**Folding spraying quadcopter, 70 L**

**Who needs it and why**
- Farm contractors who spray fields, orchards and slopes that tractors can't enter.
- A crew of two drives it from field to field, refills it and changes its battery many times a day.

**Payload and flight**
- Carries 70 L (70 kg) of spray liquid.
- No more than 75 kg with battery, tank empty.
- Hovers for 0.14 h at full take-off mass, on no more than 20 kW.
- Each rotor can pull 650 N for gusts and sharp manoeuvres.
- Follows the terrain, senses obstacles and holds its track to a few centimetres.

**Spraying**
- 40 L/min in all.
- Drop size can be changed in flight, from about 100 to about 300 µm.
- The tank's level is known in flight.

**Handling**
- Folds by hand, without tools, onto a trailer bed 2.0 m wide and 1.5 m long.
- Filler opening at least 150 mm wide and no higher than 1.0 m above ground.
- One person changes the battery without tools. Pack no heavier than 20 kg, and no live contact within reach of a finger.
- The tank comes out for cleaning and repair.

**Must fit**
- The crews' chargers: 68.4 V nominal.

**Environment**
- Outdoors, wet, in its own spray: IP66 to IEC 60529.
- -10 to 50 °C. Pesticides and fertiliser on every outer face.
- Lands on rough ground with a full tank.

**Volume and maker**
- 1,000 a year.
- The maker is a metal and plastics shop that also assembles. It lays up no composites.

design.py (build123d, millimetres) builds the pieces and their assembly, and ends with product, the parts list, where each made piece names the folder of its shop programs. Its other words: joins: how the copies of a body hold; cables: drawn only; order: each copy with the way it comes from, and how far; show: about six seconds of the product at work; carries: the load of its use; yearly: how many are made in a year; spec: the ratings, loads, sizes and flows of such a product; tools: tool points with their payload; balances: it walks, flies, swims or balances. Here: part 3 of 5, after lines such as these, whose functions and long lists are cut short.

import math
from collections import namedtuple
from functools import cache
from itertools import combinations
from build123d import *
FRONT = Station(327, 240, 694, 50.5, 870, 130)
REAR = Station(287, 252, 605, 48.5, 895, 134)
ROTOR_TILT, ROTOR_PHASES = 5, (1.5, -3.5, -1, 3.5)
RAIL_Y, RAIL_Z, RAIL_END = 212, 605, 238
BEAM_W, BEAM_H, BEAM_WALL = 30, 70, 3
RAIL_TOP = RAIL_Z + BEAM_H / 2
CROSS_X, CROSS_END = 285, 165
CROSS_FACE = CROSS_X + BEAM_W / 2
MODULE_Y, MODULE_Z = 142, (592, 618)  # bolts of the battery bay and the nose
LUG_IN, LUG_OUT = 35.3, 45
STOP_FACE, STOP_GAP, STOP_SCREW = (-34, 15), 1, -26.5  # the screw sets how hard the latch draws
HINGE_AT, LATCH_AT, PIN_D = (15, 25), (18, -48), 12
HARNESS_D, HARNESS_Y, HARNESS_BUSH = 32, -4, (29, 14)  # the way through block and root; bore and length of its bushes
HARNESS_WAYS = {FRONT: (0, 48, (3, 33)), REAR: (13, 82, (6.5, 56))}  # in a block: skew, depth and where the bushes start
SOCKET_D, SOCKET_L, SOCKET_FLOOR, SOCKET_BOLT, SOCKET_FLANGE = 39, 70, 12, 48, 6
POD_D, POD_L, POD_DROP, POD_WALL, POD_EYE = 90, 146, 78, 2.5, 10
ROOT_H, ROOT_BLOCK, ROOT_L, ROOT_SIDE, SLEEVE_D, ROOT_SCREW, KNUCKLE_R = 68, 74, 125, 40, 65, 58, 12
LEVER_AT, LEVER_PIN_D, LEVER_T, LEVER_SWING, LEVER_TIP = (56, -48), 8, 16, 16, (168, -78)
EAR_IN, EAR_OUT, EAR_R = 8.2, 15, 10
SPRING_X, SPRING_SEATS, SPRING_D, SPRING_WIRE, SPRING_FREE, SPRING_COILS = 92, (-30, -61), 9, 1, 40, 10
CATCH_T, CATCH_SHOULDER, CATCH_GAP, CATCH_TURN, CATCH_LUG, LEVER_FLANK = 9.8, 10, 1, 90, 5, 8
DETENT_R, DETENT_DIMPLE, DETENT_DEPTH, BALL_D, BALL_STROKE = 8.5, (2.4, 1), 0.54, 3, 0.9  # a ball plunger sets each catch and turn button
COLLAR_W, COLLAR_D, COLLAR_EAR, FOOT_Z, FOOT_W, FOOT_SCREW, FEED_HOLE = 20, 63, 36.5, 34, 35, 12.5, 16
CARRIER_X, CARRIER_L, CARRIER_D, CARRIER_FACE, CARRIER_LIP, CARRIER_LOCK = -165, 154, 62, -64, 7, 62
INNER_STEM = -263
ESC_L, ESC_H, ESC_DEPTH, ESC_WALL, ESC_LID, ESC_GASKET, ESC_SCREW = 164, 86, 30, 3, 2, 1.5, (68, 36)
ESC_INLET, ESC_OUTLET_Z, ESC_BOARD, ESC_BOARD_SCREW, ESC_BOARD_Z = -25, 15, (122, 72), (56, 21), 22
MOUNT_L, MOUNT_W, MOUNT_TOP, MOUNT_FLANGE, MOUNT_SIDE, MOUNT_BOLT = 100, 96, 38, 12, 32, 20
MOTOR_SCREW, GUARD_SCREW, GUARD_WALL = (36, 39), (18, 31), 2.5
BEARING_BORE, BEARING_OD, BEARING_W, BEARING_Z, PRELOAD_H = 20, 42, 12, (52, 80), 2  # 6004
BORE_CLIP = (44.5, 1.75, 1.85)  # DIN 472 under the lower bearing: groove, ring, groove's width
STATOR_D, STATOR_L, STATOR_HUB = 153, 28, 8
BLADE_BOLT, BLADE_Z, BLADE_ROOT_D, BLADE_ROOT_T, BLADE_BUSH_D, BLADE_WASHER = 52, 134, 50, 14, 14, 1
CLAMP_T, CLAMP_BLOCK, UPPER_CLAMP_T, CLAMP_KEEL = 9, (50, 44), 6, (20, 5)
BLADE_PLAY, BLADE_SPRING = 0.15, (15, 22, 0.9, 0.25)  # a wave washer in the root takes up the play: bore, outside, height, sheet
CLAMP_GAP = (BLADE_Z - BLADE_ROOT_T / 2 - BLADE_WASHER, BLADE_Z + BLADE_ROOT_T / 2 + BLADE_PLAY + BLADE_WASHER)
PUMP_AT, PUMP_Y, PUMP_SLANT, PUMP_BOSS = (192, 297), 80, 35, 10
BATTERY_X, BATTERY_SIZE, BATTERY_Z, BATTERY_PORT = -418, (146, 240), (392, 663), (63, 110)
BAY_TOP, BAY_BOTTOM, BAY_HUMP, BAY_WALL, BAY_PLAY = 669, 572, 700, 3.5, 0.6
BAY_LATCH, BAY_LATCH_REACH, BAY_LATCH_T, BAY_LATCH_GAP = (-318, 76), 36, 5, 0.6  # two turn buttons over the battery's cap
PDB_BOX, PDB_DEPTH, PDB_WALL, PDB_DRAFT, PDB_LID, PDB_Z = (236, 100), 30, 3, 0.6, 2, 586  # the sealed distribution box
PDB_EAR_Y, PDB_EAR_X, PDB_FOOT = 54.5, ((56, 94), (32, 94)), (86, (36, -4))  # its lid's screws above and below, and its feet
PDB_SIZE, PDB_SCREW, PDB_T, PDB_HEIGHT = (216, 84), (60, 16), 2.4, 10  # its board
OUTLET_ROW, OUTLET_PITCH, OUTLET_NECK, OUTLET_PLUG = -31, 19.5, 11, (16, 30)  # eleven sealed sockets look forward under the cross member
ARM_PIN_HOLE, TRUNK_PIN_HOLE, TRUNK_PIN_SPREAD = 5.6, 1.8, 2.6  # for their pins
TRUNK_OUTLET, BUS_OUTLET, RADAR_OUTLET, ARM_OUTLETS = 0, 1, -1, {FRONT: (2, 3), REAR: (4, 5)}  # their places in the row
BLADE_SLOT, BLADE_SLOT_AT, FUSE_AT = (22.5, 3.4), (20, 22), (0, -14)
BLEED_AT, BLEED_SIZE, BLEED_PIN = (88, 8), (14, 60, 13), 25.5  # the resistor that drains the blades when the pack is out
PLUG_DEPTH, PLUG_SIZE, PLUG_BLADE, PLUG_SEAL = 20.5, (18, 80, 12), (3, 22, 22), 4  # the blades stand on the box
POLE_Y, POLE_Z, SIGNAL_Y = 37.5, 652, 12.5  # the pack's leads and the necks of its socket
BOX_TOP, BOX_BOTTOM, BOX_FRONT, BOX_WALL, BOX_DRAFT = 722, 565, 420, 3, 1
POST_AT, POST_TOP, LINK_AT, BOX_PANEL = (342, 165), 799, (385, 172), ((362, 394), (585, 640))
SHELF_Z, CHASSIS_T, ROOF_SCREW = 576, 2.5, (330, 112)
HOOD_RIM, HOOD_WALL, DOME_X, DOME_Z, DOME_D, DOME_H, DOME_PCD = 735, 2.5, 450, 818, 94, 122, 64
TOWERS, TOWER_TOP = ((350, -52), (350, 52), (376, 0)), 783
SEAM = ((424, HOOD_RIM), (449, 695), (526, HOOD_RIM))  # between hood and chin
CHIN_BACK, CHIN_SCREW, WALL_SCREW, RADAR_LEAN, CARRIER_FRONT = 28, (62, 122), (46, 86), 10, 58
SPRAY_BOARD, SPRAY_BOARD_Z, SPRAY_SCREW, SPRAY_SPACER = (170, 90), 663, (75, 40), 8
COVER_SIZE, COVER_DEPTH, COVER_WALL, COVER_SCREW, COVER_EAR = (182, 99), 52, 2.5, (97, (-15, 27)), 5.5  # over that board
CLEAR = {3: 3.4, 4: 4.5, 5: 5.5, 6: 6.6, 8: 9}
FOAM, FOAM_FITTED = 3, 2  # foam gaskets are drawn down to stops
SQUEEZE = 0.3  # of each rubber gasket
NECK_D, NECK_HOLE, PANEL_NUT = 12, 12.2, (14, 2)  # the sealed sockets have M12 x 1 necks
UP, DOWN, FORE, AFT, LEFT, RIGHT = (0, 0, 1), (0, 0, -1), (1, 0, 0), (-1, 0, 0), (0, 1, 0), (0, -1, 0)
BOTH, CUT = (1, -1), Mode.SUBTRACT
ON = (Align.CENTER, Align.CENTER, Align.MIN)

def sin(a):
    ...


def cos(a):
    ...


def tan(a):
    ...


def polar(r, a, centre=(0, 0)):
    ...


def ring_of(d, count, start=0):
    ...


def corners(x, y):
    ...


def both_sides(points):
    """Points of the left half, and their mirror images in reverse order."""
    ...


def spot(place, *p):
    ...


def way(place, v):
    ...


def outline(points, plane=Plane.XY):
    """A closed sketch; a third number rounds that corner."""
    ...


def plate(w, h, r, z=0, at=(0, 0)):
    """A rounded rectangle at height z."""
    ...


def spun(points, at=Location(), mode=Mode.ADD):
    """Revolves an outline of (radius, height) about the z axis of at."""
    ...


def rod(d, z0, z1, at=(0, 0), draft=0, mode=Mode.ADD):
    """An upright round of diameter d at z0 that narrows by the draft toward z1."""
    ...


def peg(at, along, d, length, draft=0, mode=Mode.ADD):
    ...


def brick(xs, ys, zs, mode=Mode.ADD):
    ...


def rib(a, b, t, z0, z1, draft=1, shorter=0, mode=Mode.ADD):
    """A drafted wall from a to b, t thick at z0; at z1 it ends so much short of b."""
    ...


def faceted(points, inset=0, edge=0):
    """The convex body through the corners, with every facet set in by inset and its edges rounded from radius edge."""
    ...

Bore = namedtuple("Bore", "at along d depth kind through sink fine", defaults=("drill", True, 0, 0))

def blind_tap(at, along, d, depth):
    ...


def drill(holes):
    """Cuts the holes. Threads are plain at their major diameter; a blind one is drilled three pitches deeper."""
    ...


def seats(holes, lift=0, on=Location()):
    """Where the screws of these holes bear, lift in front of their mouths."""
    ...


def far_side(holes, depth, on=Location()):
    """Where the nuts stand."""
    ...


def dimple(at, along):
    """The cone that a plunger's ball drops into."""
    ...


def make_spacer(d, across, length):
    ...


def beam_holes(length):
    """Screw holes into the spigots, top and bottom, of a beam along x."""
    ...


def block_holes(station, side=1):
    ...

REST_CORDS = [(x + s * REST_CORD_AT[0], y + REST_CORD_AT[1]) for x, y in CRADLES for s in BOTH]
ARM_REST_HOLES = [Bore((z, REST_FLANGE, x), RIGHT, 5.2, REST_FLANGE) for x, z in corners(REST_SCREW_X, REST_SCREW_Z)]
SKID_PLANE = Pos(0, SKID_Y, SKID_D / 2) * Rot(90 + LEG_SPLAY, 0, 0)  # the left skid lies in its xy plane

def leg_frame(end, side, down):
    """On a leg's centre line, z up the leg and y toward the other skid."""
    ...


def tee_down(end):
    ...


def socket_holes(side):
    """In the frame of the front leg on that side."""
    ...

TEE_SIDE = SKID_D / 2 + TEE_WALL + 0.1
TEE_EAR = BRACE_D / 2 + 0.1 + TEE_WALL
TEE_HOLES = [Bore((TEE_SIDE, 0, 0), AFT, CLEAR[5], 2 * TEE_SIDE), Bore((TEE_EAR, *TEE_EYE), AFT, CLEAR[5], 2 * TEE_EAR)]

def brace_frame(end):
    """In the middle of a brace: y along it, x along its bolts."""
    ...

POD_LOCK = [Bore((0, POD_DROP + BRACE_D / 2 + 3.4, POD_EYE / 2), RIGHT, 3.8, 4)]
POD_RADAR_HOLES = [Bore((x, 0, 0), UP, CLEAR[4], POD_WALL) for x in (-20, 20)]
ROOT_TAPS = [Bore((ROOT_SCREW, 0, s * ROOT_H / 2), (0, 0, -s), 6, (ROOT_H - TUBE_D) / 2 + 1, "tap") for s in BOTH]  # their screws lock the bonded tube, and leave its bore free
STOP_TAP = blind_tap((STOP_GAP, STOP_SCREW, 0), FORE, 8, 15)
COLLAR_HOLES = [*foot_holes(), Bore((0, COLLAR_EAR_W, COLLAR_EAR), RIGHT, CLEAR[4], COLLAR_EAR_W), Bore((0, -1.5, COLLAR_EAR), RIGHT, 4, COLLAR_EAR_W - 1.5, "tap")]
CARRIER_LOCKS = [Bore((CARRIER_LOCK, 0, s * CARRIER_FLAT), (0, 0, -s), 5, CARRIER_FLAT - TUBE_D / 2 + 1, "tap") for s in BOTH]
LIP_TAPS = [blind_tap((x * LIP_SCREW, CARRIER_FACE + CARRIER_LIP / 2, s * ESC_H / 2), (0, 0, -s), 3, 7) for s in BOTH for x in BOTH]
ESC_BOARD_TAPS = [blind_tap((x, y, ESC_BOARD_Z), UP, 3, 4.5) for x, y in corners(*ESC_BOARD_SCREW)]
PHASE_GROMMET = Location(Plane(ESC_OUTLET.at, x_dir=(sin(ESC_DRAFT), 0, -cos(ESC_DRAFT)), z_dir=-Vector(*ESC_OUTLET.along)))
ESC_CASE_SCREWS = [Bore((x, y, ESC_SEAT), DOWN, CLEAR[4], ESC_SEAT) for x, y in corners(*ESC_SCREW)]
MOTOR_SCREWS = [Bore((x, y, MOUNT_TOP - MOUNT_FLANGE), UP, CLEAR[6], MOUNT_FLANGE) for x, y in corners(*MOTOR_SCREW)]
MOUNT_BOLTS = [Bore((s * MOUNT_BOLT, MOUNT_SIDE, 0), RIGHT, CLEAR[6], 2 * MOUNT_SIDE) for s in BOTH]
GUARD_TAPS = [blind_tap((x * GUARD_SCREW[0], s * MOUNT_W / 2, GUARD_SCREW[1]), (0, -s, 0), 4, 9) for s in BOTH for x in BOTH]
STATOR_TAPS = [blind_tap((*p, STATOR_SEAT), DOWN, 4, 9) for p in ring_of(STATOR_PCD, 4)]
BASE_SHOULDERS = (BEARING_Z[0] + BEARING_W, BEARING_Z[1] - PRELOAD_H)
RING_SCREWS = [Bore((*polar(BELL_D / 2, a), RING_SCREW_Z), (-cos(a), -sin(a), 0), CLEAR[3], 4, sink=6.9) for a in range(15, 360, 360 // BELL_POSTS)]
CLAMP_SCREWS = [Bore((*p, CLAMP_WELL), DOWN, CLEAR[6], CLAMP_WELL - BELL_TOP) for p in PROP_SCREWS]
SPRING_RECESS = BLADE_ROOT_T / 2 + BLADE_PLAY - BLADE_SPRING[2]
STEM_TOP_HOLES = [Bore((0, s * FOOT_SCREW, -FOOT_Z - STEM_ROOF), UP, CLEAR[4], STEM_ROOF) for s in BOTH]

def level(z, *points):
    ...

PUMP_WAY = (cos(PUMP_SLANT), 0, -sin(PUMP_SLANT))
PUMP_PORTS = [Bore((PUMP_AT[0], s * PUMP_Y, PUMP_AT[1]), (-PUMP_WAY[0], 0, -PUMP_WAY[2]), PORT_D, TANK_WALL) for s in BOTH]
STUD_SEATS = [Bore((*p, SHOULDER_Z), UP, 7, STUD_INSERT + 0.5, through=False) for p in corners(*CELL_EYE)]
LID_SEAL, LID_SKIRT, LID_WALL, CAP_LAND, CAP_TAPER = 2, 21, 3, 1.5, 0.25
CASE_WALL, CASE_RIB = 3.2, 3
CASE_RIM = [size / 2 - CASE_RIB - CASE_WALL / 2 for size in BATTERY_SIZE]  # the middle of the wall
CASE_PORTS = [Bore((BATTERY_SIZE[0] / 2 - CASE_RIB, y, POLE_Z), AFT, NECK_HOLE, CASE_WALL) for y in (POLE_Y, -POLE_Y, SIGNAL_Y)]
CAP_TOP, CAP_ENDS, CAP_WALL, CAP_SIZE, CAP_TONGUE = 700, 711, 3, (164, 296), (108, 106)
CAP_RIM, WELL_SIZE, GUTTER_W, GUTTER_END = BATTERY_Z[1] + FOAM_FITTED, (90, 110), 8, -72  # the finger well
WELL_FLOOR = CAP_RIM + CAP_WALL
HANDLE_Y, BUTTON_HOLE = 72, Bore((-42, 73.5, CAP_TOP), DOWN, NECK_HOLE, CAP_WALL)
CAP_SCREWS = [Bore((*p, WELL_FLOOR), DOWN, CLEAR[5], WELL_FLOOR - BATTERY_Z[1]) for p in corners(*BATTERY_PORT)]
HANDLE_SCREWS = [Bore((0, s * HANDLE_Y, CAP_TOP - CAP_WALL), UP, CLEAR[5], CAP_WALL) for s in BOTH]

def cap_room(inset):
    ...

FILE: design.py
def cap_well(grow=0):
    """It leaves a gloved hand 48 x 110 under the handle, and drains through a gutter behind the case."""
    with BuildPart() as well:
        extrude(plate(WELL_SIZE[0] + 2 * grow, WELL_SIZE[1] + 2 * grow, 12 + grow, WELL_FLOOR - grow), 40, taper=-2)
        extrude(plate(40 + 2 * grow, GUTTER_W + 2 * grow, 2 + grow, WELL_FLOOR - grow, (GUTTER_END + 16, 0)), 40, taper=-3)
    return well.part


def cap_screw_wells():
    with BuildPart() as wells:
        with Locations(*corners(*BATTERY_PORT)):
            rod(12, CAP_ENDS, WELL_FLOOR, draft=0.6)
    return wells.part


def make_battery_cap():
    """Its skirt rests on the bay and carries the pack; its inner wall presses the gasket on the case's rim."""
    x, y = CASE_RIM
    with BuildPart() as cap:
        add(cap_room(0))
        with Locations((-4, 0)), GridLocations(8, 0, 16, 1):
            for s in BOTH:
                rib((0, s * 120), (0, s * (CAP_SIZE[1] / 2 + 2.5)), 2.8, BAY_TOP, CAP_ENDS + 2, 0.7, 4)
        add(cap_room(CAP_WALL), mode=CUT)
        with BuildPart():
            for s in BOTH:
                rib((s * x, -BATTERY_PORT[1]), (s * x, BATTERY_PORT[1]), 3.2, CAP_ENDS, CAP_RIM, 0.55)
                rib((-BATTERY_PORT[0], s * y), (BATTERY_PORT[0], s * y), 3.2, CAP_ENDS, CAP_RIM, 0.55)
                rib((-x, s * (HANDLE_Y + 16)), (x, s * (HANDLE_Y + 16)), 2.4, CAP_TOP, BAY_TOP + 4, 0.7)  # it carries the handle's pull out to the wall
            with BuildPart():
                add(cap_well(CAP_WALL))
                extrude(outline([(GUTTER_END, CAP_RIM), (GUTTER_END - 1, CAP_ENDS), (-99, CAP_ENDS), (-99, CAP_RIM)], Plane.XZ), 20, both=True, mode=CUT)
            with BuildPart(mode=Mode.INTERSECT):
                add(cap_room(1))
                brick((-99, 99), (-130, 130), (CAP_RIM, BAY_TOP))
        with Locations(*corners(*BATTERY_PORT)):
            rod(17.5, CAP_ENDS - 1, CAP_RIM, draft=0.6)
            rod(8.5, CAP_RIM, BATTERY_Z[1], draft=2)
        add([cap_well(), cap_screw_wells()], mode=CUT)
        drill([*CAP_SCREWS, *HANDLE_SCREWS, BUTTON_HOLE])
    return cap.part


def make_power_button():
    with BuildPart() as button:
        spun([(0, 1.5), (7, 1.5, 1), (7, 0), (6, 0), (6, -14), (0, -14)])
    return button.part


def make_battery_handle():
    with BuildPart() as handle:
        arch = [(-HANDLE_Y - 12, 0), (-HANDLE_Y - 12, 11, 4), (-50, 13, 20), (-35, 22, 20), (35, 22, 20), (50, 13, 20), (HANDLE_Y + 12, 11, 4), (HANDLE_Y + 12, 0), (56, 0), (34, 16, 12), (-34, 16, 12), (-56, 0)]
        extrude(outline([(p[0], CAP_TOP + p[1], *p[2:]) for p in arch], Plane.YZ), 14, both=True)
        for h in HANDLE_SCREWS:
            rod(22, CAP_TOP + 10, CAP_TOP + 14.5, h.at[:2], 15)
            rod(5, CAP_TOP, CAP_TOP + 9, h.at[:2], mode=CUT)
    return handle.part


# The distribution box lies on the bay's front wall: x across, y up, z aft.
PDB_PLACE = Location(Plane((-CROSS_FACE - BAY_WALL, 0, PDB_Z), x_dir=RIGHT, z_dir=AFT))
PDB_EARS = [(s * x, side * PDB_EAR_Y) for side, xs in zip(BOTH, PDB_EAR_X) for x in xs for s in BOTH]
PDB_FEET = [(s * PDB_FOOT[0], y) for s in BOTH for y in PDB_FOOT[1]]
PDB_INSERT, PDB_STOP = 6, PDB_DEPTH + FOAM_FITTED
PLUG_PLACE = PDB_PLACE * Location(Plane((0, PDB_BOX[1] / 2 - (PDB_DEPTH - PLUG_DEPTH) * tan(PDB_DRAFT), PLUG_DEPTH), x_dir=(0, -sin(PDB_DRAFT), -cos(PDB_DRAFT)), z_dir=(0, cos(PDB_DRAFT), -sin(PDB_DRAFT))))
PLUG_POLES, PLUG_NECK = (BLADE_SLOT_AT[0], -BLADE_SLOT_AT[0], 0), 7
PLUG_PIN, PLUG_PINS = 3, (3.5, -3.5)  # CAN high and CAN low
PLUG_PORTS = [Bore(spot(PDB_PLACE.inverse() * PLUG_PLACE, 0, y, 0), way(PDB_PLACE.inverse() * PLUG_PLACE, DOWN), NECK_HOLE, PDB_WALL) for y in PLUG_POLES]
OUTLET_HOLES = [Bore((k * OUTLET_PITCH, OUTLET_ROW, 0), UP, NECK_HOLE, PDB_WALL) for k in range(-5, 6)]


def pdb_room(inset):
    with BuildPart() as room:
        extrude(plate(*[size - 2 * inset for size in PDB_BOX], 8 - inset, PDB_DEPTH), PDB_DEPTH - inset, dir=DOWN, taper=PDB_DRAFT)
    return room.part


def make_distribution_box(drilled=True):
    """Only sealed necks pass its walls: every screw ends in a blind boss or an ear."""
    with BuildPart() as box:
        add(pdb_room(0))
        add(pdb_room(PDB_WALL), mode=CUT)
        for x, y in PDB_EARS:
            rod(7.4, PDB_DEPTH, PDB_DEPTH - 9, (x, y), 1)
            rib((x, math.copysign(PDB_BOX[1] / 2 - 1, y)), (x, y), 4, PDB_DEPTH, PDB_DEPTH - 9)
            rod(6, PDB_DEPTH, PDB_STOP, (x, y), 2)
            rod(2.35, PDB_STOP, PDB_DEPTH - 7, (x, y), 0.55, CUT)
        with Locations(*corners(*PDB_SCREW)):
            rod(7, PDB_WALL, PDB_HEIGHT, draft=1)
            rod(2.35, PDB_HEIGHT, 2, draft=0.55, mode=CUT)
        with Locations(*PDB_FEET):
            rod(10.5, PDB_WALL, PDB_INSERT + 2.5, draft=1)
            rod(5, 0, PDB_INSERT + 0.3, mode=CUT)
        drill(OUTLET_HOLES + PLUG_PORTS * drilled)
    return box.part


def rim_gasket(size, r, wall):
    """A foam frame, 5 wide, for the rim of a cup."""
    over = (5 - wall) / 2
    with BuildPart() as gasket:
        with BuildSketch():
            RectangleRounded(*[s + 2 * over for s in size], r + over)
            RectangleRounded(*[s + 2 * over - 10 for s in size], r + over - 5, mode=CUT)
        extrude(amount=FOAM)
    return gasket.part


def make_distribution_gasket():
    return rim_gasket(PDB_BOX, 8, PDB_WALL)


def make_distribution_lid():
    with BuildPart() as lid:
        with BuildSketch():
            RectangleRounded(*[size + 2 for size in PDB_BOX], 9)
            with Locations(*[(x, y - math.copysign(3, y)) for x, y in PDB_EARS]):
                RectangleRounded(10, 16, 4)
            with Locations(*PDB_EARS):
                Circle(CLEAR[3] / 2, mode=CUT)
        extrude(amount=PDB_LID)
    return lid.part


@cache
def make_outlet():
    """Its flange lies between the box's floor and the board, and its neck goes out through the floor."""
    with BuildPart() as outlet:
        spun([(0, -OUTLET_NECK), (NECK_D / 2 - 0.5, -OUTLET_NECK), (NECK_D / 2, 0.5 - OUTLET_NECK), (NECK_D / 2, PDB_WALL), (8.5, PDB_WALL), (8.5, PDB_HEIGHT), (0, PDB_HEIGHT)])
    return outlet.part


PLUG_FACE = -PANEL_NUT[1] - 1
PLUG_END = PLUG_FACE - OUTLET_PLUG[1]


@cache
def make_outlet_plug():
    r = OUTLET_PLUG[0] / 2
    with BuildPart() as plug:
        spun([(0, -OUTLET_NECK), (NECK_D / 2, -OUTLET_NECK), (NECK_D / 2, PLUG_FACE), (r, PLUG_FACE), (r, PLUG_FACE - 12), (r - 1, PLUG_FACE - 13), (r - 2, PLUG_END, 1), (0, PLUG_END)])
    return plug.part


TERMINAL_SIZE = (26, 8, 15)


def make_battery_terminal():
    with BuildPart() as terminal:
        Box(*TERMINAL_SIZE, align=ON)
    return terminal.part


def make_bleed_resistor():
    """It stands on two feet, so that its heat stays off the board."""
    wide, long, high = BLEED_SIZE
    with BuildPart() as resistor:
        brick((-wide / 2, wide / 2), (-long / 2, long / 2), (2, 2 + high))
        for s in BOTH:
            brick((-5, 5), (s * (BLEED_PIN - 1.5), s * (BLEED_PIN + 1.5)), (0, 3))
    return resistor.part


def make_battery_plug():
    """The aircraft's half, under 30 V about 6 s after the pack is pulled: two pointed blades and the two CAN pins."""
    (thick, wide, long), top = PLUG_BLADE, PLUG_SIZE[2]
    with BuildPart() as plug:
        extrude(plate(*PLUG_SIZE[:2], 3), top)
        for y in PLUG_POLES:
            rod(NECK_D, 0, -PLUG_NECK, (0, y))
        for y in PLUG_POLES[:2]:
            extrude(plate(thick, wide, 0.5, top, (0, y)), long - 3)
            loft([plate(thick, wide, 0.5, top + long - 3, (0, y)), plate(1.2, wide - 3, 0.5, top + long, (0, y))])
        for y in PLUG_PINS:
            spun([(0, top), (PLUG_PIN / 2, top), (PLUG_PIN / 2, top + 14), (0.5, top + 17), (0, top + 17)], Pos(0, y))
    return plug.part


def make_plug_seal():
    with BuildPart() as seal:
        with BuildSketch():
            RectangleRounded(*PLUG_SIZE[:2], 3)
            with Locations(*[(0, y) for y in PLUG_POLES[:2]]):
                RectangleRounded(PLUG_BLADE[0] + 1, PLUG_BLADE[1] + 1, 1, mode=CUT)
            with Locations(*[(0, y) for y in PLUG_PINS]):
                Circle(PLUG_PIN / 2 + 0.5, mode=CUT)
        extrude(amount=PLUG_SEAL)
    return seal.part


PACK_NECK_END = CASE_PORTS[0].at[0] - 9


def make_battery_socket():
    """The live half. Its contacts lie 6 deep behind funnels that catch the blades 1.5 off their place."""
    side, mouth = BATTERY_SIZE[0] / 2, spot(PLUG_PLACE, 0, 0, PLUG_SIZE[2] + 0.7 * PLUG_SEAL)[2]
    x, (thick, wide, long) = spot(PLUG_PLACE, 0, 0, PLUG_SIZE[2] + 14)[0] - BATTERY_X, PLUG_BLADE
    with BuildPart() as socket:
        extrude(outline([(side, POLE_Z - 9), (side + 9, POLE_Z - 9), (side + 9, mouth), (CAP_TONGUE[0] - 5, mouth), (CAP_TONGUE[0] - 5, mouth + 28, 3), (side, mouth + 28)], Plane.XZ), 48, both=True)
        for h in CASE_PORTS:
            peg(h.at, FORE, 17, CASE_RIB)
            peg(h.at, AFT, NECK_D, h.at[0] - PACK_NECK_END)
        for y in PLUG_POLES[:2]:
            loft([plate(thick + 0.12 + grow, wide + 0.4 + grow, 0.4, z, (x, y)) for grow, z in ((3, mouth), (0, mouth + 6))], mode=CUT)
            extrude(plate(thick + 0.12, wide + 0.4, 0.4, mouth + 6, (x, y)), long - 6, mode=CUT)
        for y in PLUG_PINS:
            spun([(0, 0), (PLUG_PIN / 2 + 1.6, 0), (PLUG_PIN / 2 + 0.1, 6), (PLUG_PIN / 2 + 0.1, 17), (0, 17)], Pos(x, y, mouth), CUT)
    return socket.part


def circuit_board(size, screw, thick, hole):
    with BuildPart() as board:
        extrude(plate(*size, 3), thick)
        for p in corners(*screw):
            rod(hole, 0, thick, p, mode=CUT)
    return board.part


def make_distribution_board():
    """With the slots for the battery terminals, and the holes for the power sockets' pins, the bleed resistor's pins and the fuse holder's peg."""
    with BuildPart() as board:
        add(circuit_board(PDB_SIZE, PDB_SCREW, PDB_T, 3.2))
        with BuildSketch():
            with Locations(*[(s * BLADE_SLOT_AT[0], BLADE_SLOT_AT[1]) for s in BOTH]):
                SlotOverall(*BLADE_SLOT)
            with Locations(*[(s * k * OUTLET_PITCH, OUTLET_ROW) for s in BOTH for pair in ARM_OUTLETS.values() for k in pair]):
                Circle(ARM_PIN_HOLE / 2)
            with Locations((TRUNK_OUTLET * OUTLET_PITCH, OUTLET_ROW)), Locations(*corners(TRUNK_PIN_SPREAD, TRUNK_PIN_SPREAD)):
                Circle(TRUNK_PIN_HOLE / 2)
            with Locations(*[(BLEED_AT[0], BLEED_AT[1] + s * BLEED_PIN) for s in BOTH]):
                Circle(0.8)
            with Locations(FUSE_AT):
                Circle(1.2)
        extrude(amount=PDB_T, mode=CUT)
    return board.part


BAY_BOLTS = [Bore((-CROSS_FACE - BAY_WALL, s * MODULE_Y, z), FORE, CLEAR[6], BAY_WALL) for s in BOTH for z in MODULE_Z]
BAY_BOX_SCREWS = [Bore(spot(PDB_PLACE, *p, -BAY_WALL), AFT, CLEAR[4], BAY_WALL, sink=9.2) for p in PDB_FEET]
BAY_LATCH_HOLES = [Bore((BAY_LATCH[0], s * BAY_LATCH[1], BAY_HUMP + BAY_LATCH_GAP), DOWN, 5, 16) for s in BOTH]
BAY_HOLES = BAY_BOLTS + BAY_BOX_SCREWS + BAY_LATCH_HOLES
BAY_GUIDE = (BATTERY_X - BATTERY_SIZE[0] / 2 - BAY_PLAY, BATTERY_SIZE[1] / 2 - 14)  # a rib behind each rear column of the case
BAY_LEAN = Rot(0, -1, 0)  # as it lies in the mould, which gives its upright front wall draft


def bay_body(inset=0):
    low = 500
    main = level(low, (-CROSS_FACE, 194), (-470, 194), (-512, 142)) + level(636, (-CROSS_FACE, 186), (-466, 186), (-505, 138)) + level(BAY_TOP, (-CROSS_FACE, 162), (-474, 162), (-503, 130))
    hump = level(620, (-CROSS_FACE, 178), (-341, 178)) + level(678, (-CROSS_FACE, 170), (-337, 170)) + level(BAY_HUMP, (-CROSS_FACE, 142), (-335, 142))
    with BuildPart() as body:
        add([faceted(main, inset), faceted(hump, inset)])
    return body.part


def bay_mouth():
    with BuildPart() as mouth:
        extrude(plate(*[size + 2 * BAY_PLAY for size in BATTERY_SIZE], 9, BAY_TOP - BAY_WALL - 1, (BATTERY_X, 0)), 50, taper=-2)
        extrude(plate(83, CAP_TONGUE[1] + 3, 8, BAY_TOP - BAY_WALL - 1, (BATTERY_X + CAP_TONGUE[0] - 40, 0)), 50, taper=-2)
    return mouth.part

def make_battery_bay(drilled=True):
    """Its front wall bolts to the rear cross member and carries the distribution box; two webs carry the pack, and with four ribs guide it on all sides."""
    front, web = BATTERY_X + BATTERY_SIZE[0] / 2 + BAY_PLAY, BATTERY_SIZE[1] / 2 + BAY_PLAY + 2.5
    with BuildPart() as bay:
        add(bay_body())
        add(bay_body(BAY_WALL), mode=CUT)
        with BuildPart():
            for s in BOTH:
                rib((-530, s * web), (-290, s * web), 5, BAY_HUMP, BAY_BOTTOM - 1, 0.55)
                rib((-530, s * BAY_GUIDE[1]), (BAY_GUIDE[0], s * BAY_GUIDE[1]), 4.2, BAY_TOP, BAY_BOTTOM - 1, 0.55, (BAY_BOTTOM - 1 - BAY_TOP) * tan(0.55))
                with Locations(Pos(front + 2.5, 0, BAY_TOP) * BAY_LEAN.inverse()):
                    rib((0, s * 100), (0, s * (web + 1)), 5, 0, -80)
            add(bay_body(1), mode=Mode.INTERSECT)
        for h in BAY_LATCH_HOLES:
            rod(30, BAY_HUMP - 1, h.at[2], h.at[:2], 20)
            rod(11, BAY_HUMP - 1, h.at[2] - 14, h.at[:2], 2)
            rod(4.7, h.at[2], h.at[2] - 12, h.at[:2], 1.6, CUT)
            for angle in (180, math.copysign(90, h.at[1])):
                dimple((*polar(DETENT_R, angle, h.at), h.at[2]), DOWN)
        add(bay_mouth(), mode=CUT)
        split(bisect_by=Plane.XY.offset(BAY_BOTTOM), keep=Keep.TOP)
        if drilled:
            drill(BAY_HOLES)
        add(bay.part.moved(BAY_LEAN), mode=Mode.REPLACE)
    return bay.part


LATCH_PLUNGER = Bore((-DETENT_R, 0, BAY_LATCH_T), DOWN, 5, BAY_LATCH_T, "tap")


def make_battery_latch(drilled=True):
    """Its nose lies over the battery's cap, and its heel bears on the bay. Its ball plunger clicks in when it is shut and when it is open."""
    with BuildPart() as latch:
        extrude(outline([(-BAY_LATCH_REACH, -6, 5), (0, -9, 30), (14, -7, 4), (14, 7, 4), (0, 9, 30), (-BAY_LATCH_REACH, 6, 5)]), BAY_LATCH_T, dir=UP)
        rod(5.3, 0, BAY_LATCH_T, mode=CUT)
        drill([LATCH_PLUNGER] * drilled)
    return latch.part


# ---------------------------------------------------------------- Nose
ROOF_UNDER = BOX_TOP - BOX_WALL
CHASSIS_BACK = CROSS_FACE + CHASSIS_T
SHELF_TOP = SHELF_Z + CHASSIS_T
SHELF_PLAN = [(CROSS_FACE, 160), (316, 160), (345, 190), (395, 190), (BOX_FRONT - 4, 160)]
TOP_PLAN = [(CROSS_FACE, 160), (316, 160), (330, 184), (362, 184)]
Module = namedtuple("Module", "y size")
FLIGHT_CONTROLLER, COMPUTER, RECEIVER = Module(0, (70, 50, 22)), Module(-100, (84, 96, 30)), Module(98, (70, 80, 24))
MODULE_X, DAMPER_H = 368, 10
SHELF_CABLE_HOLES, THROTTLE_HOLES = [[(x, s * y) for s in BOTH] for x, y in ((337, 36), (392, 37.5))]
HARNESS_GROMMET, THROTTLE_GROMMET, THROTTLE_WAYS = 25, 16, [(s * 3.5, 0, 4) for s in BOTH]
COVER_WAYS = [(0, 0, 7), *[(*p, 4) for p in ring_of(16.8, 7)]]
COVER_PLACE = Location(Plane((CHASSIS_BACK, 0, SPRAY_BOARD_Z), x_dir=LEFT, z_dir=FORE))
COVER_SCREWS = [Bore((s * COVER_SCREW[0], y, COVER_EAR), DOWN, CLEAR[4], COVER_EAR) for s in BOTH for y in COVER_SCREW[1]]
COVER_NUT_HOLES = [Bore(spot(COVER_PLACE, *h.at[:2], 0), AFT, 5.4, CHASSIS_T) for h in COVER_SCREWS]


def module_screws(module):
    return [(MODULE_X + s * (module.size[0] / 2 - 8), module.y + s * (module.size[1] / 2 - 8)) for s in BOTH]


def damper_places():
    return [(MODULE_X + x, y) for x, y in corners(FLIGHT_CONTROLLER.size[0] / 2 - 8, FLIGHT_CONTROLLER.size[1] / 2 - 8)]


SHELF_HOLES = [*[(p, CLEAR[4]) for p in module_screws(COMPUTER) + module_screws(RECEIVER)], *[(p, CLEAR[3]) for p in damper_places()],
               *[(p, HARNESS_GROMMET) for p in SHELF_CABLE_HOLES], *[(p, THROTTLE_GROMMET) for p in THROTTLE_HOLES], *[((LINK_AT[0], s * LINK_AT[1]), 10.5) for s in BOTH]]
WEB_HOLES = [((s * MODULE_Y, z), CLEAR[6]) for s in BOTH for z in MODULE_Z]
WEB_SCREWS = [Bore((CROSS_FACE, y, SPRAY_BOARD_Z + z), FORE, CLEAR[3], CHASSIS_T, sink=6.9) for y, z in corners(*SPRAY_SCREW)]  # their heads are set in sealant
TOP_HOLES = [*[((POST_AT[0], s * POST_AT[1]), 10.5) for s in BOTH], *[((ROOF_SCREW[0], s * ROOF_SCREW[1]), 5.4) for s in BOTH]]


def make_nose_chassis():
    """One sheet, bent twice: a shelf for the avionics, a web for the spray board, a top flange for the antennas."""
    t = CHASSIS_T
    with BuildPart() as chassis:
        extrude(outline([(BOX_FRONT, SHELF_Z), (CROSS_FACE, SHELF_Z, 2 * t), (CROSS_FACE, ROOF_UNDER, 2 * t), (BOX_FRONT, ROOF_UNDER), (BOX_FRONT, ROOF_UNDER - t),
                         (CHASSIS_BACK, ROOF_UNDER - t, t), (CHASSIS_BACK, SHELF_TOP, t), (BOX_FRONT, SHELF_TOP)], Plane.XZ), 200, both=True)
        with BuildPart(mode=Mode.INTERSECT):
            extrude(outline(both_sides(SHELF_PLAN), Plane.XY.offset(SHELF_Z)), 50, dir=UP)
            extrude(outline(both_sides(TOP_PLAN), Plane.XY.offset(SHELF_Z + 50)), 100, dir=UP)
        for p, d in SHELF_HOLES:
            rod(d, SHELF_Z, SHELF_TOP, p, mode=CUT)
        for p, d in TOP_HOLES:
            rod(d, ROOF_UNDER - t, ROOF_UNDER, p, mode=CUT)
        for p, d in WEB_HOLES:
            peg((CROSS_FACE, *p), FORE, d, t, mode=CUT)
        drill(WEB_SCREWS + COVER_NUT_HOLES)
    return chassis.part


def make_module(module, z, thread):
    w, d, h = module.size
    with BuildPart() as case:
        extrude(plate(w, d, 5, z, (MODULE_X, module.y)), h - 4)
        with Locations((MODULE_X, module.y, z + h - 4)), GridLocations(0, 8, 1, int(d // 8) - 1):
            Box(w - 12, 2.5, 4, align=ON)
        drill([blind_tap((*p, z), UP, thread, 7) for p in (damper_places() if module is FLIGHT_CONTROLLER else module_screws(module))])
    return case.part


def make_damper():
    with BuildPart() as damper:
        rod(10, 0, DAMPER_H)
        rod(3, DAMPER_H, DAMPER_H + 5)
        rod(3, 0, 4.5, mode=CUT)
    return damper.part


SPRAY_PLACE, COVER_DRAFT = COVER_PLACE * Pos(0, 0, SPRAY_SPACER), 1
COVER_PORTS = [Bore((y, (x - CHASSIS_BACK - FOAM_FITTED) * tan(COVER_DRAFT) - COVER_SIZE[1] / 2, x - CHASSIS_BACK), (0, cos(COVER_DRAFT), -sin(COVER_DRAFT)), HARNESS_GROMMET, COVER_WALL, "flat") for x, y in SHELF_CABLE_HOLES]


def make_spray_board():
    return circuit_board(SPRAY_BOARD, SPRAY_SCREW, 1.6, 3.2)


def cover_room(inset):
    with BuildPart() as room:
        extrude(plate(*[size - 2 * inset for size in COVER_SIZE], 6.5 - inset, FOAM_FITTED), COVER_DEPTH - FOAM_FITTED - inset, taper=COVER_DRAFT)
    return room.part


def make_spray_cover(drilled=True):
    """It seals the spray board and its plugs against the web; all leads leave downward through two split grommets."""
    with BuildPart() as cover:
        add(cover_room(0))
        add(cover_room(COVER_WALL), mode=CUT)
        for x, y, top in (h.at for h in COVER_SCREWS):
            extrude(plate(12, 10, 2, FOAM_FITTED, (x - math.copysign(1, x), y)), top - FOAM_FITTED, taper=2)
            rod(7, FOAM_FITTED, 0, (x, y), 2)
        drill(COVER_SCREWS + COVER_PORTS * drilled)
    return cover.part


def make_cover_gasket():
    return rim_gasket(COVER_SIZE, 6.5, COVER_WALL)


LINK_FOOT = (18, 16)


def make_link_antenna():
    """A sleeve dipole that stands clear of metal inside the plastic box; its lead leaves the foot sideways."""
    r, high = LINK_FOOT[0] / 2, LINK_FOOT[1]
    with BuildPart() as antenna:
        spun([(0, -11), (5, -11), (5, 0), (r, 0), (r, high), (6, high + 2), (5, 120, 4), (0, 120)])
    return antenna.part


def make_antenna():
    with BuildPart() as antenna:
        spun([(0, -11), (5, -11), (5, 0), (17, 0), (17, 8), (14, 10), (13, 62, 5), (0, 62)])
    return antenna.part


def make_antenna_nut():  # ISO 4035, M10
    return make_spacer(10, 16, 5)


BOX_PLAN = [(292, 164), (320, 194), (345, 200), (402, 200), (BOX_FRONT + 3, 172)]
WALL_FRAME = Location(Plane((BOX_FRONT + 3, 0, BOX_BOTTOM), x_dir=LEFT, z_dir=(cos(BOX_DRAFT), 0, sin(BOX_DRAFT))))  # on the front wall, z out of it
BOX_WALL_HOLES = [*[Bore(spot(WALL_FRAME, s * WALL_SCREW[0], WALL_SCREW[1], 0), way(WALL_FRAME, DOWN), CLEAR[4], BOX_WALL) for s in BOTH],
                  Bore(spot(WALL_FRAME, 0, 100, 0), way(WALL_FRAME, DOWN), 22, BOX_WALL, "flat")]
BOX_ROOF_SCREWS = [Bore((ROOF_SCREW[0], s * ROOF_SCREW[1], BOX_TOP), DOWN, 4.6, BOX_WALL) for s in BOTH]
TOWER_SCREWS = [Bore((*p, TOWER_TOP - BOX_WALL), UP, 4.6, BOX_WALL) for p in TOWERS]


def box_body(inset=0):
    with BuildPart() as plain:
        extrude(outline(both_sides(BOX_PLAN), Plane.XY.offset(BOX_BOTTOM)), BOX_TOP - BOX_BOTTOM, dir=UP, taper=BOX_DRAFT)
    top = [tuple(v) for v in plain.vertices() if v.Z > BOX_TOP - 1]
    low = [tuple(v + (v - Vector(min(top, key=lambda p: math.dist(p[:2], (v.X, v.Y))))) * 0.2) for v in map(Vector, map(tuple, plain.vertices())) if v.Z < BOX_BOTTOM + 1]
    with BuildPart() as body:
        add(faceted(top + low, inset, 5))
        for s in BOTH:
            spun([(0, BOX_TOP - 8), (30 - inset, BOX_TOP - 8), (29 - inset, 764 - inset, 3.3 - inset), (25.5 - inset, 764 - inset), (24 - inset, POST_TOP - inset, 6 - inset), (0, POST_TOP - inset)], Pos(POST_AT[0], s * POST_AT[1]))
        for p in TOWERS:
            rod(20 - 2 * inset, BOX_TOP - 8, TOWER_TOP - inset, p, 1.5)
    return body.part


def box_rim():
    """What lies under the box's rim: it stands higher in the middle, and clears the cross member behind."""
    with BuildPart() as under:
        extrude(outline([(-260, 480), (260, 480), (260, BOX_BOTTOM), (150, BOX_BOTTOM), (120, SHELF_Z), (-120, SHELF_Z), (-150, BOX_BOTTOM), (-260, BOX_BOTTOM)], Plane.YZ.offset(240)), 240, dir=FORE)
        extrude(outline([(240, 480), (323, 480), (314, RAIL_TOP + 5), (240, RAIL_TOP + 5)], Plane.XZ), 260, both=True)
    return under.part


def box_panels():
    """The recess in each side; it is only skin deep"""
    (x0, x1), (z0, z1) = BOX_PANEL
    with BuildPart() as panels:
        extrude(outline([(x0, z0, 3), (x1, z0, 3), (x1, z1, 3), (x0, z1, 3)], Plane.XZ.offset(-195)), 60, dir=LEFT, taper=-3)
        mirror(about=Plane.XZ)
        add(box_body(1.2), mode=CUT)
    return panels.part


def make_nose_box(drilled=True):
    """The grey splash guard over the sealed avionics, with the two antenna posts and three towers for the hood. It drains at its rim."""
    with BuildPart() as box:
        add(box_body())
        add(box_panels(), mode=CUT)
        add(box_body(BOX_WALL), mode=CUT)
        add(box_rim(), mode=CUT)
        drill(BOX_ROOF_SCREWS + TOWER_SCREWS)
        if drilled:
            drill(BOX_WALL_HOLES)
    return box.part


HOOD_POINTS = (level(680, (299, 107), (424, 109), (533, 63)) + level(738, (424, 107.5)) + level(758, (531, 62)) + level(768, (305, 100)) + level(803, (326, 58), (440, 66)))
RIDGE_POINTS = level(815, (440, 34)) + level(794, (334, 38), (440, 52)) + level(804, (342, 30)) + level(780, (332, 40), (440, 56))
DOME_SCREWS = [Bore((*polar(DOME_PCD / 2, a, (DOME_X, 0)), DOME_Z - HOOD_WALL), UP, CLEAR[4], HOOD_WALL) for a in (0, 120, 240)]
DOME_WAY = Bore((DOME_X, 0, DOME_Z), DOWN, 16, HOOD_WALL)


@cache
def hood_body(inset=0):
    """Facets, a ridge, and the cone under the lidar."""
    with BuildPart() as body:
        add([faceted(HOOD_POINTS, inset, 6), faceted(RIDGE_POINTS, inset, 4)])
        spun([(0, 750), (69 - inset, 750), (53 - inset, DOME_Z - inset), (0, DOME_Z - inset)], Pos(DOME_X, 0, 0))
    return body.part


def under_seam():
    with BuildPart() as under:
        extrude(outline([(240, 500), (600, 500), (600, HOOD_RIM), *SEAM[::-1], (240, HOOD_RIM)], Plane.XZ), 200, both=True)
    return under.part


def make_hood():
    with BuildPart() as hood:
        add(hood_body())
        add(hood_body(HOOD_WALL), mode=CUT)
        with BuildPart():
            with Locations(*TOWERS):
                rod(8, TOWER_TOP, DOME_Z, draft=-0.6)
            add(hood_body(1), mode=Mode.INTERSECT)
        with BuildPart(mode=CUT):
            with Locations(*TOWERS):
                rod(3.5, TOWER_TOP, DOME_Z, draft=0.55)
            add(hood_body(HOOD_WALL), mode=Mode.INTERSECT)
        with BuildPart(mode=CUT):  # a dimple on each shoulder
            with Locations((DOME_X - 22, 55), (DOME_X - 22, -55)):
                rod(14, 798, DOME_Z + 5, draft=-3)
            add(hood_body(0.8), mode=CUT)
        drill([*DOME_SCREWS, DOME_WAY])
        add(under_seam(), mode=CUT)
    return hood.part


def make_hood_seal():
    """Black foam under the hood's rim."""
    with BuildPart() as seal:
        extrude(outline(both_sides([(298, 109), (BOX_FRONT - 4, 111), (BOX_FRONT - 4, 96), (312, 94)]), Plane.XY), HOOD_RIM - BOX_TOP + 5, dir=UP)
    return seal.part


def make_lidar():
    r = DOME_D / 2
    with BuildPart() as lidar:
        spun([(0, 1), (DOME_PCD / 2 - 5, 1), (DOME_PCD / 2 - 5, 0), (r + 5, 0), (r + 5, 7), (r + 0.5, 15), (r - 1, DOME_H, r - 2), (0, DOME_H)])
        drill([blind_tap((*p, 0), UP, 4, 8) for p in ring_of(DOME_PCD, 3)])
    return lidar.part


# The chin and its carrier lie on the box's front wall: x across, y up from the box's lower edge, z forward.
CHIN_TOP, CHIN_BOTTOM, CHIN_NOSE, CHIN_RISE, CHIN_GAP = 171, 30, 103, 3, 0.4
RADAR_SIZE, RADAR_BACK = (74, 128, 6), (46, 56, 18)
CHEEK_PANEL = [(48, 20), (60, 20), (64, 92), (72, 102), (72, 148), (53, 148)]


def chin_face(y):
    return CHIN_NOSE - (CHIN_TOP - y) * tan(RADAR_LEAN)


RADAR_FRAME = Pos(0, 100, chin_face(100)) * Rot(RADAR_LEAN, 0, 0)
CARRIER_FLOOR = Pos(0, CHIN_BOTTOM, 0) * Rot(90 - CHIN_RISE, 0, 0) * Pos(0, 0, -HOOD_WALL - CHIN_GAP)  # z points down out of the floor
RADAR_SCREWS = [Bore(spot(RADAR_FRAME, 0, s * 42, -HOOD_WALL), way(RADAR_FRAME, UP), CLEAR[3], HOOD_WALL) for s in BOTH]
CAMERA_SCREWS = [Bore(spot(CARRIER_FLOOR, s * 24, 26, -HOOD_WALL), way(CARRIER_FLOOR, UP), CLEAR[4], HOOD_WALL) for s in BOTH]
CAMERA_WAY = Bore(spot(CARRIER_FLOOR, 0, 26, 0), way(CARRIER_FLOOR, DOWN), 10, HOOD_WALL)
CHIN_SCREWS = [Bore((s * CHIN_SCREW[0], CHIN_SCREW[1], CARRIER_FRONT + HOOD_WALL), DOWN, 3.8, HOOD_WALL) for s in BOTH]
CARRIER_PILOTS = [Bore((*h.at[:2], CARRIER_FRONT), DOWN, 2.8, 13) for h in CHIN_SCREWS]
RADAR_WAY = Bore((0, 100, CARRIER_FRONT), DOWN, 16, HOOD_WALL)
CARRIER_SCREWS = [Bore((s * WALL_SCREW[0], WALL_SCREW[1], HOOD_WALL), DOWN, CLEAR[4], HOOD_WALL) for s in BOTH]


@cache
def chin_body(inset=0):
    def floor(x, z):
        return (x, CHIN_BOTTOM + z * tan(CHIN_RISE), z)

    top = CHIN_TOP + 30
    half = [(120, top, -20), (112, 70, -20), floor(96, -20), (62, top, chin_face(top) - 9), (44, top, chin_face(top)), floor(66, 62), floor(42, chin_face(CHIN_BOTTOM + 4))]
    return faceted([(s * x, y, z) for x, y, z in half for s in BOTH], inset, 6)


@cache
def carrier_body(inset=0):
    with BuildPart() as body:
        add(chin_body(HOOD_WALL + CHIN_GAP + inset))
        extrude(plate(2 * (96 - inset), 400, 5, -10, (0, 100)), CARRIER_FRONT + 10 - inset, taper=1.5, mode=Mode.INTERSECT)
    return body.part


def over_carrier():
    top = BOX_TOP - BOX_BOTTOM - 4
    with BuildPart() as over:
        extrude(outline([(top, -40), (top - 140 * tan(1), 100), (300, 100), (300, -40)], Plane.YZ), 200, both=True)
    return over.part


def make_chin_carrier(drilled=True):
    """The black tray between box and chin, open at the top; the camera hangs under it."""
    with BuildPart() as carrier:
        add(carrier_body())
        add(carrier_body(HOOD_WALL), mode=CUT)
        with Locations(*[h.at[:2] for h in CARRIER_SCREWS]):
            rod(13, 0, CARRIER_FRONT - 1, draft=-0.6)
            rod(8.4, HOOD_WALL, CARRIER_FRONT, draft=-0.6, mode=CUT)
        with Locations(*[h.at[:2] for h in CHIN_SCREWS]):
            rod(7.4, CARRIER_FRONT - 1, CARRIER_FRONT - 13, draft=1)
        drill([*CARRIER_SCREWS, *CARRIER_PILOTS, RADAR_WAY])
        split(bisect_by=Plane.XY, keep=Keep.TOP)
        add(over_carrier(), mode=CUT)
        if drilled:
            drill([*CAMERA_SCREWS, CAMERA_WAY])
    return carrier.part


def chin_room():
    """What the chin keeps of its body: all under the hood's seam and in front of its kinked rear edge."""
    with BuildPart() as room:
        extrude(outline([(-10, 108), (66, CHIN_BACK), (260, CHIN_BACK), (260, 160), (-10, 160)], Plane.YZ), 200, both=True)
        extrude(outline([spot(WALL_FRAME.inverse(), x, 0, z - 0.6)[1:] for x, z in ((430, 500), (600, 500), (600, HOOD_RIM + 20), SEAM[2], SEAM[1], (430, SEAM[1][1] - 10))], Plane.YZ), 200, both=True, mode=Mode.INTERSECT)
    return room.part


def radar_window():
    with BuildPart() as window:
        extrude(plate(RADAR_BACK[0] + 3, RADAR_BACK[1] + 10, 4, chin_face(100) - 14, (0, 102)), 30, taper=-1)
    return window.part


def make_chin(drilled=True):
    """It carries the forward radar; its two screws lie in the slots of its sunk cheeks."""
    with BuildPart() as chin:
        add(chin_body())
        add(chin_body(HOOD_WALL), mode=CUT)
        with BuildPart():
            extrude([plate(13.4, 44, 6, CARRIER_FRONT, (h.at[0], h.at[1])).face() for h in CHIN_SCREWS], 60, taper=-1)
            add(chin_body(1), mode=Mode.INTERSECT)
        extrude([plate(8.4, 39, 3.5, h.at[2], h.at[:2]).face() for h in CHIN_SCREWS], 60, taper=-1, mode=CUT)
        with BuildPart(mode=CUT):
            for s in BOTH:
                extrude(outline([(s * x, y) for x, y in CHEEK_PANEL], Plane.XY.offset(50)), 60, dir=UP, taper=-1)
            add(chin_body(0.8), mode=CUT)
        drill(CHIN_SCREWS)
        add(radar_window(), mode=CUT)
        add(chin_room(), mode=Mode.INTERSECT)
        if drilled:
            drill(RADAR_SCREWS)
    return chin.part


def make_forward_radar():
    with BuildPart() as radar:
        extrude(plate(*RADAR_SIZE[:2], 5), RADAR_SIZE[2], taper=12)
        extrude(plate(*RADAR_BACK[:2], 4), -RADAR_BACK[2])
        for s in BOTH:
            rod(3, 0, 5, (0, s * 42), mode=CUT)
    return radar.part


def make_camera():
    """Camera and two lamps in one black case; z points down and y forward."""
    with BuildPart() as camera:
        extrude(outline([(3, 0), (58, 0), (60, 4), (76, 4), (76, 20, 4), (40, 56, 6), (8, 30, 6)], Plane.YZ), 58, both=True)
        for x, d in ((-40, 26), (0, 20), (40, 26)):
            peg((x, 55, 35), (0, cos(45), sin(45)), d, 10)
            peg((x, 55 + 8 * cos(45), 35 + 8 * sin(45)), (0, cos(45), sin(45)), d - 5, 3, mode=CUT)
        drill([blind_tap((s * 24, 26, 0), UP, 4, 8) for s in BOTH])
    return camera.part


# ---------------------------------------------------------------- Where the copies stand
Arm = namedtuple("Arm", "name station end side hand root hinge tip carrier")


def arm_at(name, station, end, side):
    """hinge and carrier are turned over where needed, so that +y is the side of the hinge pin."""
    hand = end * side
    root = Pos(end * station.x, side * station.y, station.z) * Rot(0, 0, side * (station.angle if end > 0 else 180 - station.angle))
    tip, over = root * Pos(station.length, 0, 0) * Rot(-hand * ROTOR_TILT, 0, 0), Rot(90 - 90 * hand, 0, 0)
    return Arm(name, station, end, side, hand, root, root * over, tip, root * over * Pos(station.length + CARRIER_X, 0, 0))


ARMS = [arm_at("front right", FRONT, 1, -1), arm_at("front left", FRONT, 1, 1), arm_at("rear left", REAR, -1, 1), arm_at("rear right", REAR, -1, -1)]
HERE, ABOUT, OVER = Location(), Rot(0, 0, 180), Rot(180, 0, 0)
TIPS = [a.tip for a in ARMS]
ROTORS = [tip * Rot(0, 0, phase) for tip, phase in zip(TIPS, ROTOR_PHASES)]
CARRIERS = [a.carrier for a in ARMS]
ESC_LIDS = [c * Pos(0, CARRIER_FACE, 0) * Rot(90, 0, 0) for c in CARRIERS]
ESCS = [lid * Pos(0, 0, ESC_LID + ESC_GASKET - SQUEEZE) for lid in ESC_LIDS]
COLLARS = [c for a in ARMS for c in (a.hinge * Pos(LEVER_TIP[0], 0, 0) * Rot(-90, 0, 0), a.tip * Pos(INNER_STEM, 0, 0))]
CATCHES = [a.hinge * Pos(*LEVER_TIP, -LEVER_T / 2) * Rot(0, 180, 0) for a in ARMS]
CATCH_PLUNGERS = [catch * Pos(DETENT_R, 0, 0) for catch in CATCHES]
BLADES = [t * turn * Pos(0, BLADE_BOLT, BLADE_Z) for t in ROTORS for turn in (HERE, ABOUT)]
ATOMIZERS = [p for a in ARMS[2:] for p in (a.tip * Pos(INNER_STEM, 0, 0), a.tip * ABOUT)]
RAILS = [turn * Pos(0, RAIL_Y, RAIL_Z) for turn in (HERE, ABOUT)]
CROSSES = [turn * Pos(CROSS_X, 0, RAIL_Z) * Rot(0, 0, -90) for turn in (HERE, ABOUT)]
RESTS = [turn * Location(Plane((0, RAIL_Y + BEAM_W / 2, RAIL_Z), x_dir=UP, z_dir=AFT)) for turn in (HERE, ABOUT)]
SOCKETS = [(side, turn * leg_frame(1, side, 0)) for side in BOTH for turn in (HERE, ABOUT)]
TEES = [leg_frame(end, side, tee_down(end)) for side in BOTH for end in BOTH]
POD_AT = brace_frame(-1).position - Vector(0, 0, POD_DROP)
POD = Pos(POD_AT) * Rot(90, 0, 0)
POD_ENDS = [Pos(POD_AT) * turn * Pos(0, POD_L / 2, 0) * Rot(90, 0, 0) for turn in (HERE, ABOUT)]
BOSSES = [Location(Plane(h.at, x_dir=(sin(PUMP_SLANT), -0.55 * s, cos(PUMP_SLANT)), z_dir=PUMP_WAY)) for h, s in zip(PUMP_PORTS, BOTH)]
PUMPS = [b * Pos(0, 0, PUMP_BOSS + LID_SEAL - SQUEEZE) for b in BOSSES]
PACK, DOME = Pos(BATTERY_X, 0, 0), Pos(DOME_X, 0, DOME_Z)
BATTERY_LATCHES = [Pos(*h.at) for h in BAY_LATCH_HOLES]
LATCH_PLUNGERS = [latch * Pos(-DETENT_R, 0, 0) * OVER for latch in BATTERY_LATCHES]
LATCH_SEAT = BAY_LATCH_T - CATCH_T  # the shoulder sinks so far into the bay, onto its insert
STUDS = [Pos(*h.at) for h in STUD_SEATS]
COVER_GROMMETS = [COVER_PLACE * Location(Plane(h.at, x_dir=(0, sin(COVER_DRAFT), cos(COVER_DRAFT)), z_dir=-Vector(*h.along))) for h in COVER_PORTS]


def outlets(*places):
    return [PDB_PLACE * Pos(k * OUTLET_PITCH, OUTLET_ROW, 0) for k in places]


OUTLETS = {"Arm": outlets(*[-a.side * k for a in ARMS for k in ARM_OUTLETS[a.station]]), "Trunk": outlets(TRUNK_OUTLET), "Bus": outlets(BUS_OUTLET, RADAR_OUTLET)}


def harness_way(arm, s=0):
    """On the way through a block, s behind its mouth: z runs into the frame, and y toward the hinge pin."""
    hole = block_holes(arm.station)[-1]
    at, along = [Vector(arm.end * x, arm.side * y, z) for x, y, z in (hole.at, hole.along)]
    return Location(Plane(at + along * s, x_dir=(0, 0, arm.hand), z_dir=along))


def on_each(frames, *places):
    return [f * p for f in frames for p in places]


def on_hinges(*places):
    return on_each([a.hinge for a in ARMS], *places)


def on_roots(u, v, *places):
    return [a.root * Pos(u, a.hand * v, 0) * p for a in ARMS for p in places]


def heights(*zs):
    return [Pos(0, 0, z) for z in zs]


def board_corners(place, screw, z):
    return [place * Pos(*p, z) for p in corners(*screw)]


PLACES = {
    "Cross member": CROSSES, "Side rail": RAILS, "Front block left": [HERE], "Front block right": [HERE], "Rear block": [Pos(0, 0, 2 * RAIL_Z) * Rot(0, 180, 0), ABOUT],
    "Beam screw, thread lock": on_each(CROSSES, *seats(beam_holes(CROSS_END))) + on_each(RAILS, *seats(beam_holes(RAIL_END)[4:])),
    "Load cell left": [HERE, ABOUT], "Load cell right": [HERE, ABOUT], "Load cell screw, nylon patch": on_each(RAILS, *seats(beam_holes(RAIL_END)[:4], 6)),
    "Block bush": [harness_way(a, s) for a in ARMS for s in HARNESS_WAYS[a.station][2][::-1]],
    "Arm rest": RESTS, "Rest cord": on_each(RESTS, *[Pos(*p) for p in REST_CORDS]), "Rest screw": on_each(RESTS, *seats(ARM_REST_HOLES)),
    "Skid left": [SKID_PLANE], "Skid right": [ABOUT * SKID_PLANE], "Leg socket left": [p for _, p in SOCKETS[:2]], "Leg socket right": [p for _, p in SOCKETS[2:]],
    "Socket screw, thread lock": [s for side, p in SOCKETS for s in seats(socket_holes(side)[:3], 0, p)],
    "Leg bolt": [s for side, p in SOCKETS for s in seats(socket_holes(side)[-1:], 0, p)] + on_each(TEES, *seats(TEE_HOLES[:1])),
    "Leg nut": [s for side, p in SOCKETS for s in far_side(socket_holes(side)[-1:], SOCKET_D - 3, p)] + on_each(TEES, *far_side(TEE_HOLES[:1], 2 * TEE_SIDE)),
    "Brace tee": TEES, "Front brace": [brace_frame(1)], "Rear brace": [brace_frame(-1)],
    "Brace bolt": on_each(TEES, *seats(TEE_HOLES[1:])), "Brace nut": on_each(TEES, *far_side(TEE_HOLES[1:], 2 * TEE_EAR)),
    "Pod tube": [POD], "Pod cap": POD_ENDS, "Terrain radar": [POD], "Pod radar screw, nylon patch": on_each(POD_ENDS, *seats(POD_RADAR_HOLES)), "Pod screw": on_each(POD_ENDS, *seats(POD_LOCK)),

    "Arm root": on_hinges(HERE), **{f"Arm tube {a.name}": [a.root] for a in ARMS},
    "Root screw, thread lock": on_hinges(*seats(ROOT_TAPS)), "Stop screw, thread lock": on_hinges(*seats([STOP_TAP], STOP_GAP)), "Root bush": on_hinges(Pos(1, HARNESS_Y, 0) * Rot(0, 90, 0)),
    "Hinge bush": on_roots(*HINGE_AT, Pos(0, 0, ROOT_H / 2), OVER * Pos(0, 0, ROOT_H / 2)), "Hinge pin": on_roots(*HINGE_AT, Pos(0, 0, LUG_OUT)),
    "Hinge circlip": on_roots(*HINGE_AT, Pos(0, 0, -LUG_OUT - 1.25)), "Latch pin": on_roots(*LATCH_AT, Pos(0, 0, LUG_OUT)), "Latch circlip": on_roots(*LATCH_AT, Pos(0, 0, -LUG_OUT - 1.25)),
    "Latch lever": on_hinges(HERE), "Lever screw": on_roots(*LEVER_AT, Pos(0, 0, -EAR_OUT)), "Lever nut": on_roots(*LEVER_AT, OVER * Pos(0, 0, EAR_OUT)),
    "Latch spring": on_hinges(Pos(SPRING_X, SPRING_SEATS[0], 0) * Rot(90, 0, 0)),
    "Safety catch": CATCHES, "Catch plunger, thread lock": CATCH_PLUNGERS, "Catch ball": CATCH_PLUNGERS, "Catch screw, thread lock": CATCHES,
    "Collar": COLLARS, "Collar screw, nylon patch": on_each(COLLARS, *seats(COLLAR_HOLES[3:4])),
    "Controller carrier": CARRIERS, "Cable bush": on_each(CARRIERS, Pos(ESC_INLET, -22, 0) * Rot(90, 0, 0)), "Carrier screw, thread lock": on_each(CARRIERS, *seats(CARRIER_LOCKS)),
    "Lip screw, thread lock": [seat for a in ARMS for seat in seats([h for h in LIP_TAPS if h.at[2] * a.hand > 0], 0, a.carrier)],
    "Controller lid": ESC_LIDS, "Controller gasket": on_each(ESC_LIDS, Pos(0, 0, ESC_LID)), "Inlet grommet": on_each(ESC_LIDS, Pos(ESC_INLET, 0, ESC_LID)),
    "Controller case": ESCS, "Controller board": ESCS, "Controller board screw, nylon patch": on_each(ESCS, *seats(ESC_BOARD_TAPS, 1.6)),
    "Phase grommet": on_each(ESCS, PHASE_GROMMET), "Controller screw, nylon patch": on_each(ESCS, *seats(ESC_CASE_SCREWS)),
    "Motor mount": TIPS, "Mount bolt": on_each(TIPS, *seats(MOUNT_BOLTS)), "Mount nut": on_each(TIPS, *far_side(MOUNT_BOLTS, 2 * MOUNT_SIDE)),
    "Motor base": TIPS, "Motor screw, thread lock": on_each(TIPS, *seats(MOTOR_SCREWS)), "Stator": TIPS, "Stator screw, thread lock": on_each(TIPS, *seats(STATOR_TAPS, STATOR_HUB)),
    "Bearing outer ring": on_each(TIPS, *heights(*BEARING_Z)), "Bearing inner ring": on_each(TIPS, *heights(*BEARING_Z)), "Preload washer": on_each(TIPS, *heights(BASE_SHOULDERS[1])),
    "Bearing circlip": on_each(TIPS, *heights(BEARING_Z[0] - BORE_CLIP[1])), "Bearing spacer": on_each(TIPS, *heights(BASE_SHOULDERS[0])), "Motor shaft": ROTORS, "Shaft washer": on_each(TIPS, OVER * Pos(0, 0, -BEARING_Z[0])),
    "Shaft screw, thread lock": on_each(TIPS, OVER * Pos(0, 0, 2 - BEARING_Z[0])), "Motor bell": ROTORS, "Magnet ring": ROTORS, "Ring screw, thread lock": on_each(ROTORS, *seats(RING_SCREWS)),
    "Guard left": TIPS, "Guard right": TIPS, "Guard screw, nylon patch": on_each(TIPS, *seats(GUARD_TAPS, GUARD_WALL)),
    "Lower clamp": ROTORS, "Clamp screw, thread lock": on_each(ROTORS, *seats(CLAMP_SCREWS)), "Upper clamp": on_each(ROTORS, *heights(CLAMP_GAP[1])),
    "Blade anticlockwise": BLADES[0:2] + BLADES[4:6], "Blade clockwise": BLADES[2:4] + BLADES[6:8], "Blade bush": on_each(BLADES, *heights(CLAMP_GAP[0] - BLADE_Z)),
    "Blade washer": on_each(BLADES, *heights(CLAMP_GAP[0] - BLADE_Z, BLADE_ROOT_T / 2 + BLADE_PLAY)), "Blade spring": on_each(BLADES, *heights(SPRING_RECESS)),
    "Blade bolt washer": on_each(BLADES, *heights(CLAMP_GAP[1] + UPPER_CLAMP_T - BLADE_Z)),
    "Blade bolt, thread lock": on_each(BLADES, *heights(CLAMP_GAP[1] + UPPER_CLAMP_T + 4 - BLADE_Z)),

    "Hose bush": on_each(ATOMIZERS, Pos(0, 0, -FOOT_Z)), "Atomizer stem": ATOMIZERS, "Stem screw, nylon patch": on_each(ATOMIZERS, *seats(STEM_TOP_HOLES)), "Atomizer shell": ATOMIZERS, "Feed cap": ATOMIZERS, "Inlet elbow": ATOMIZERS,
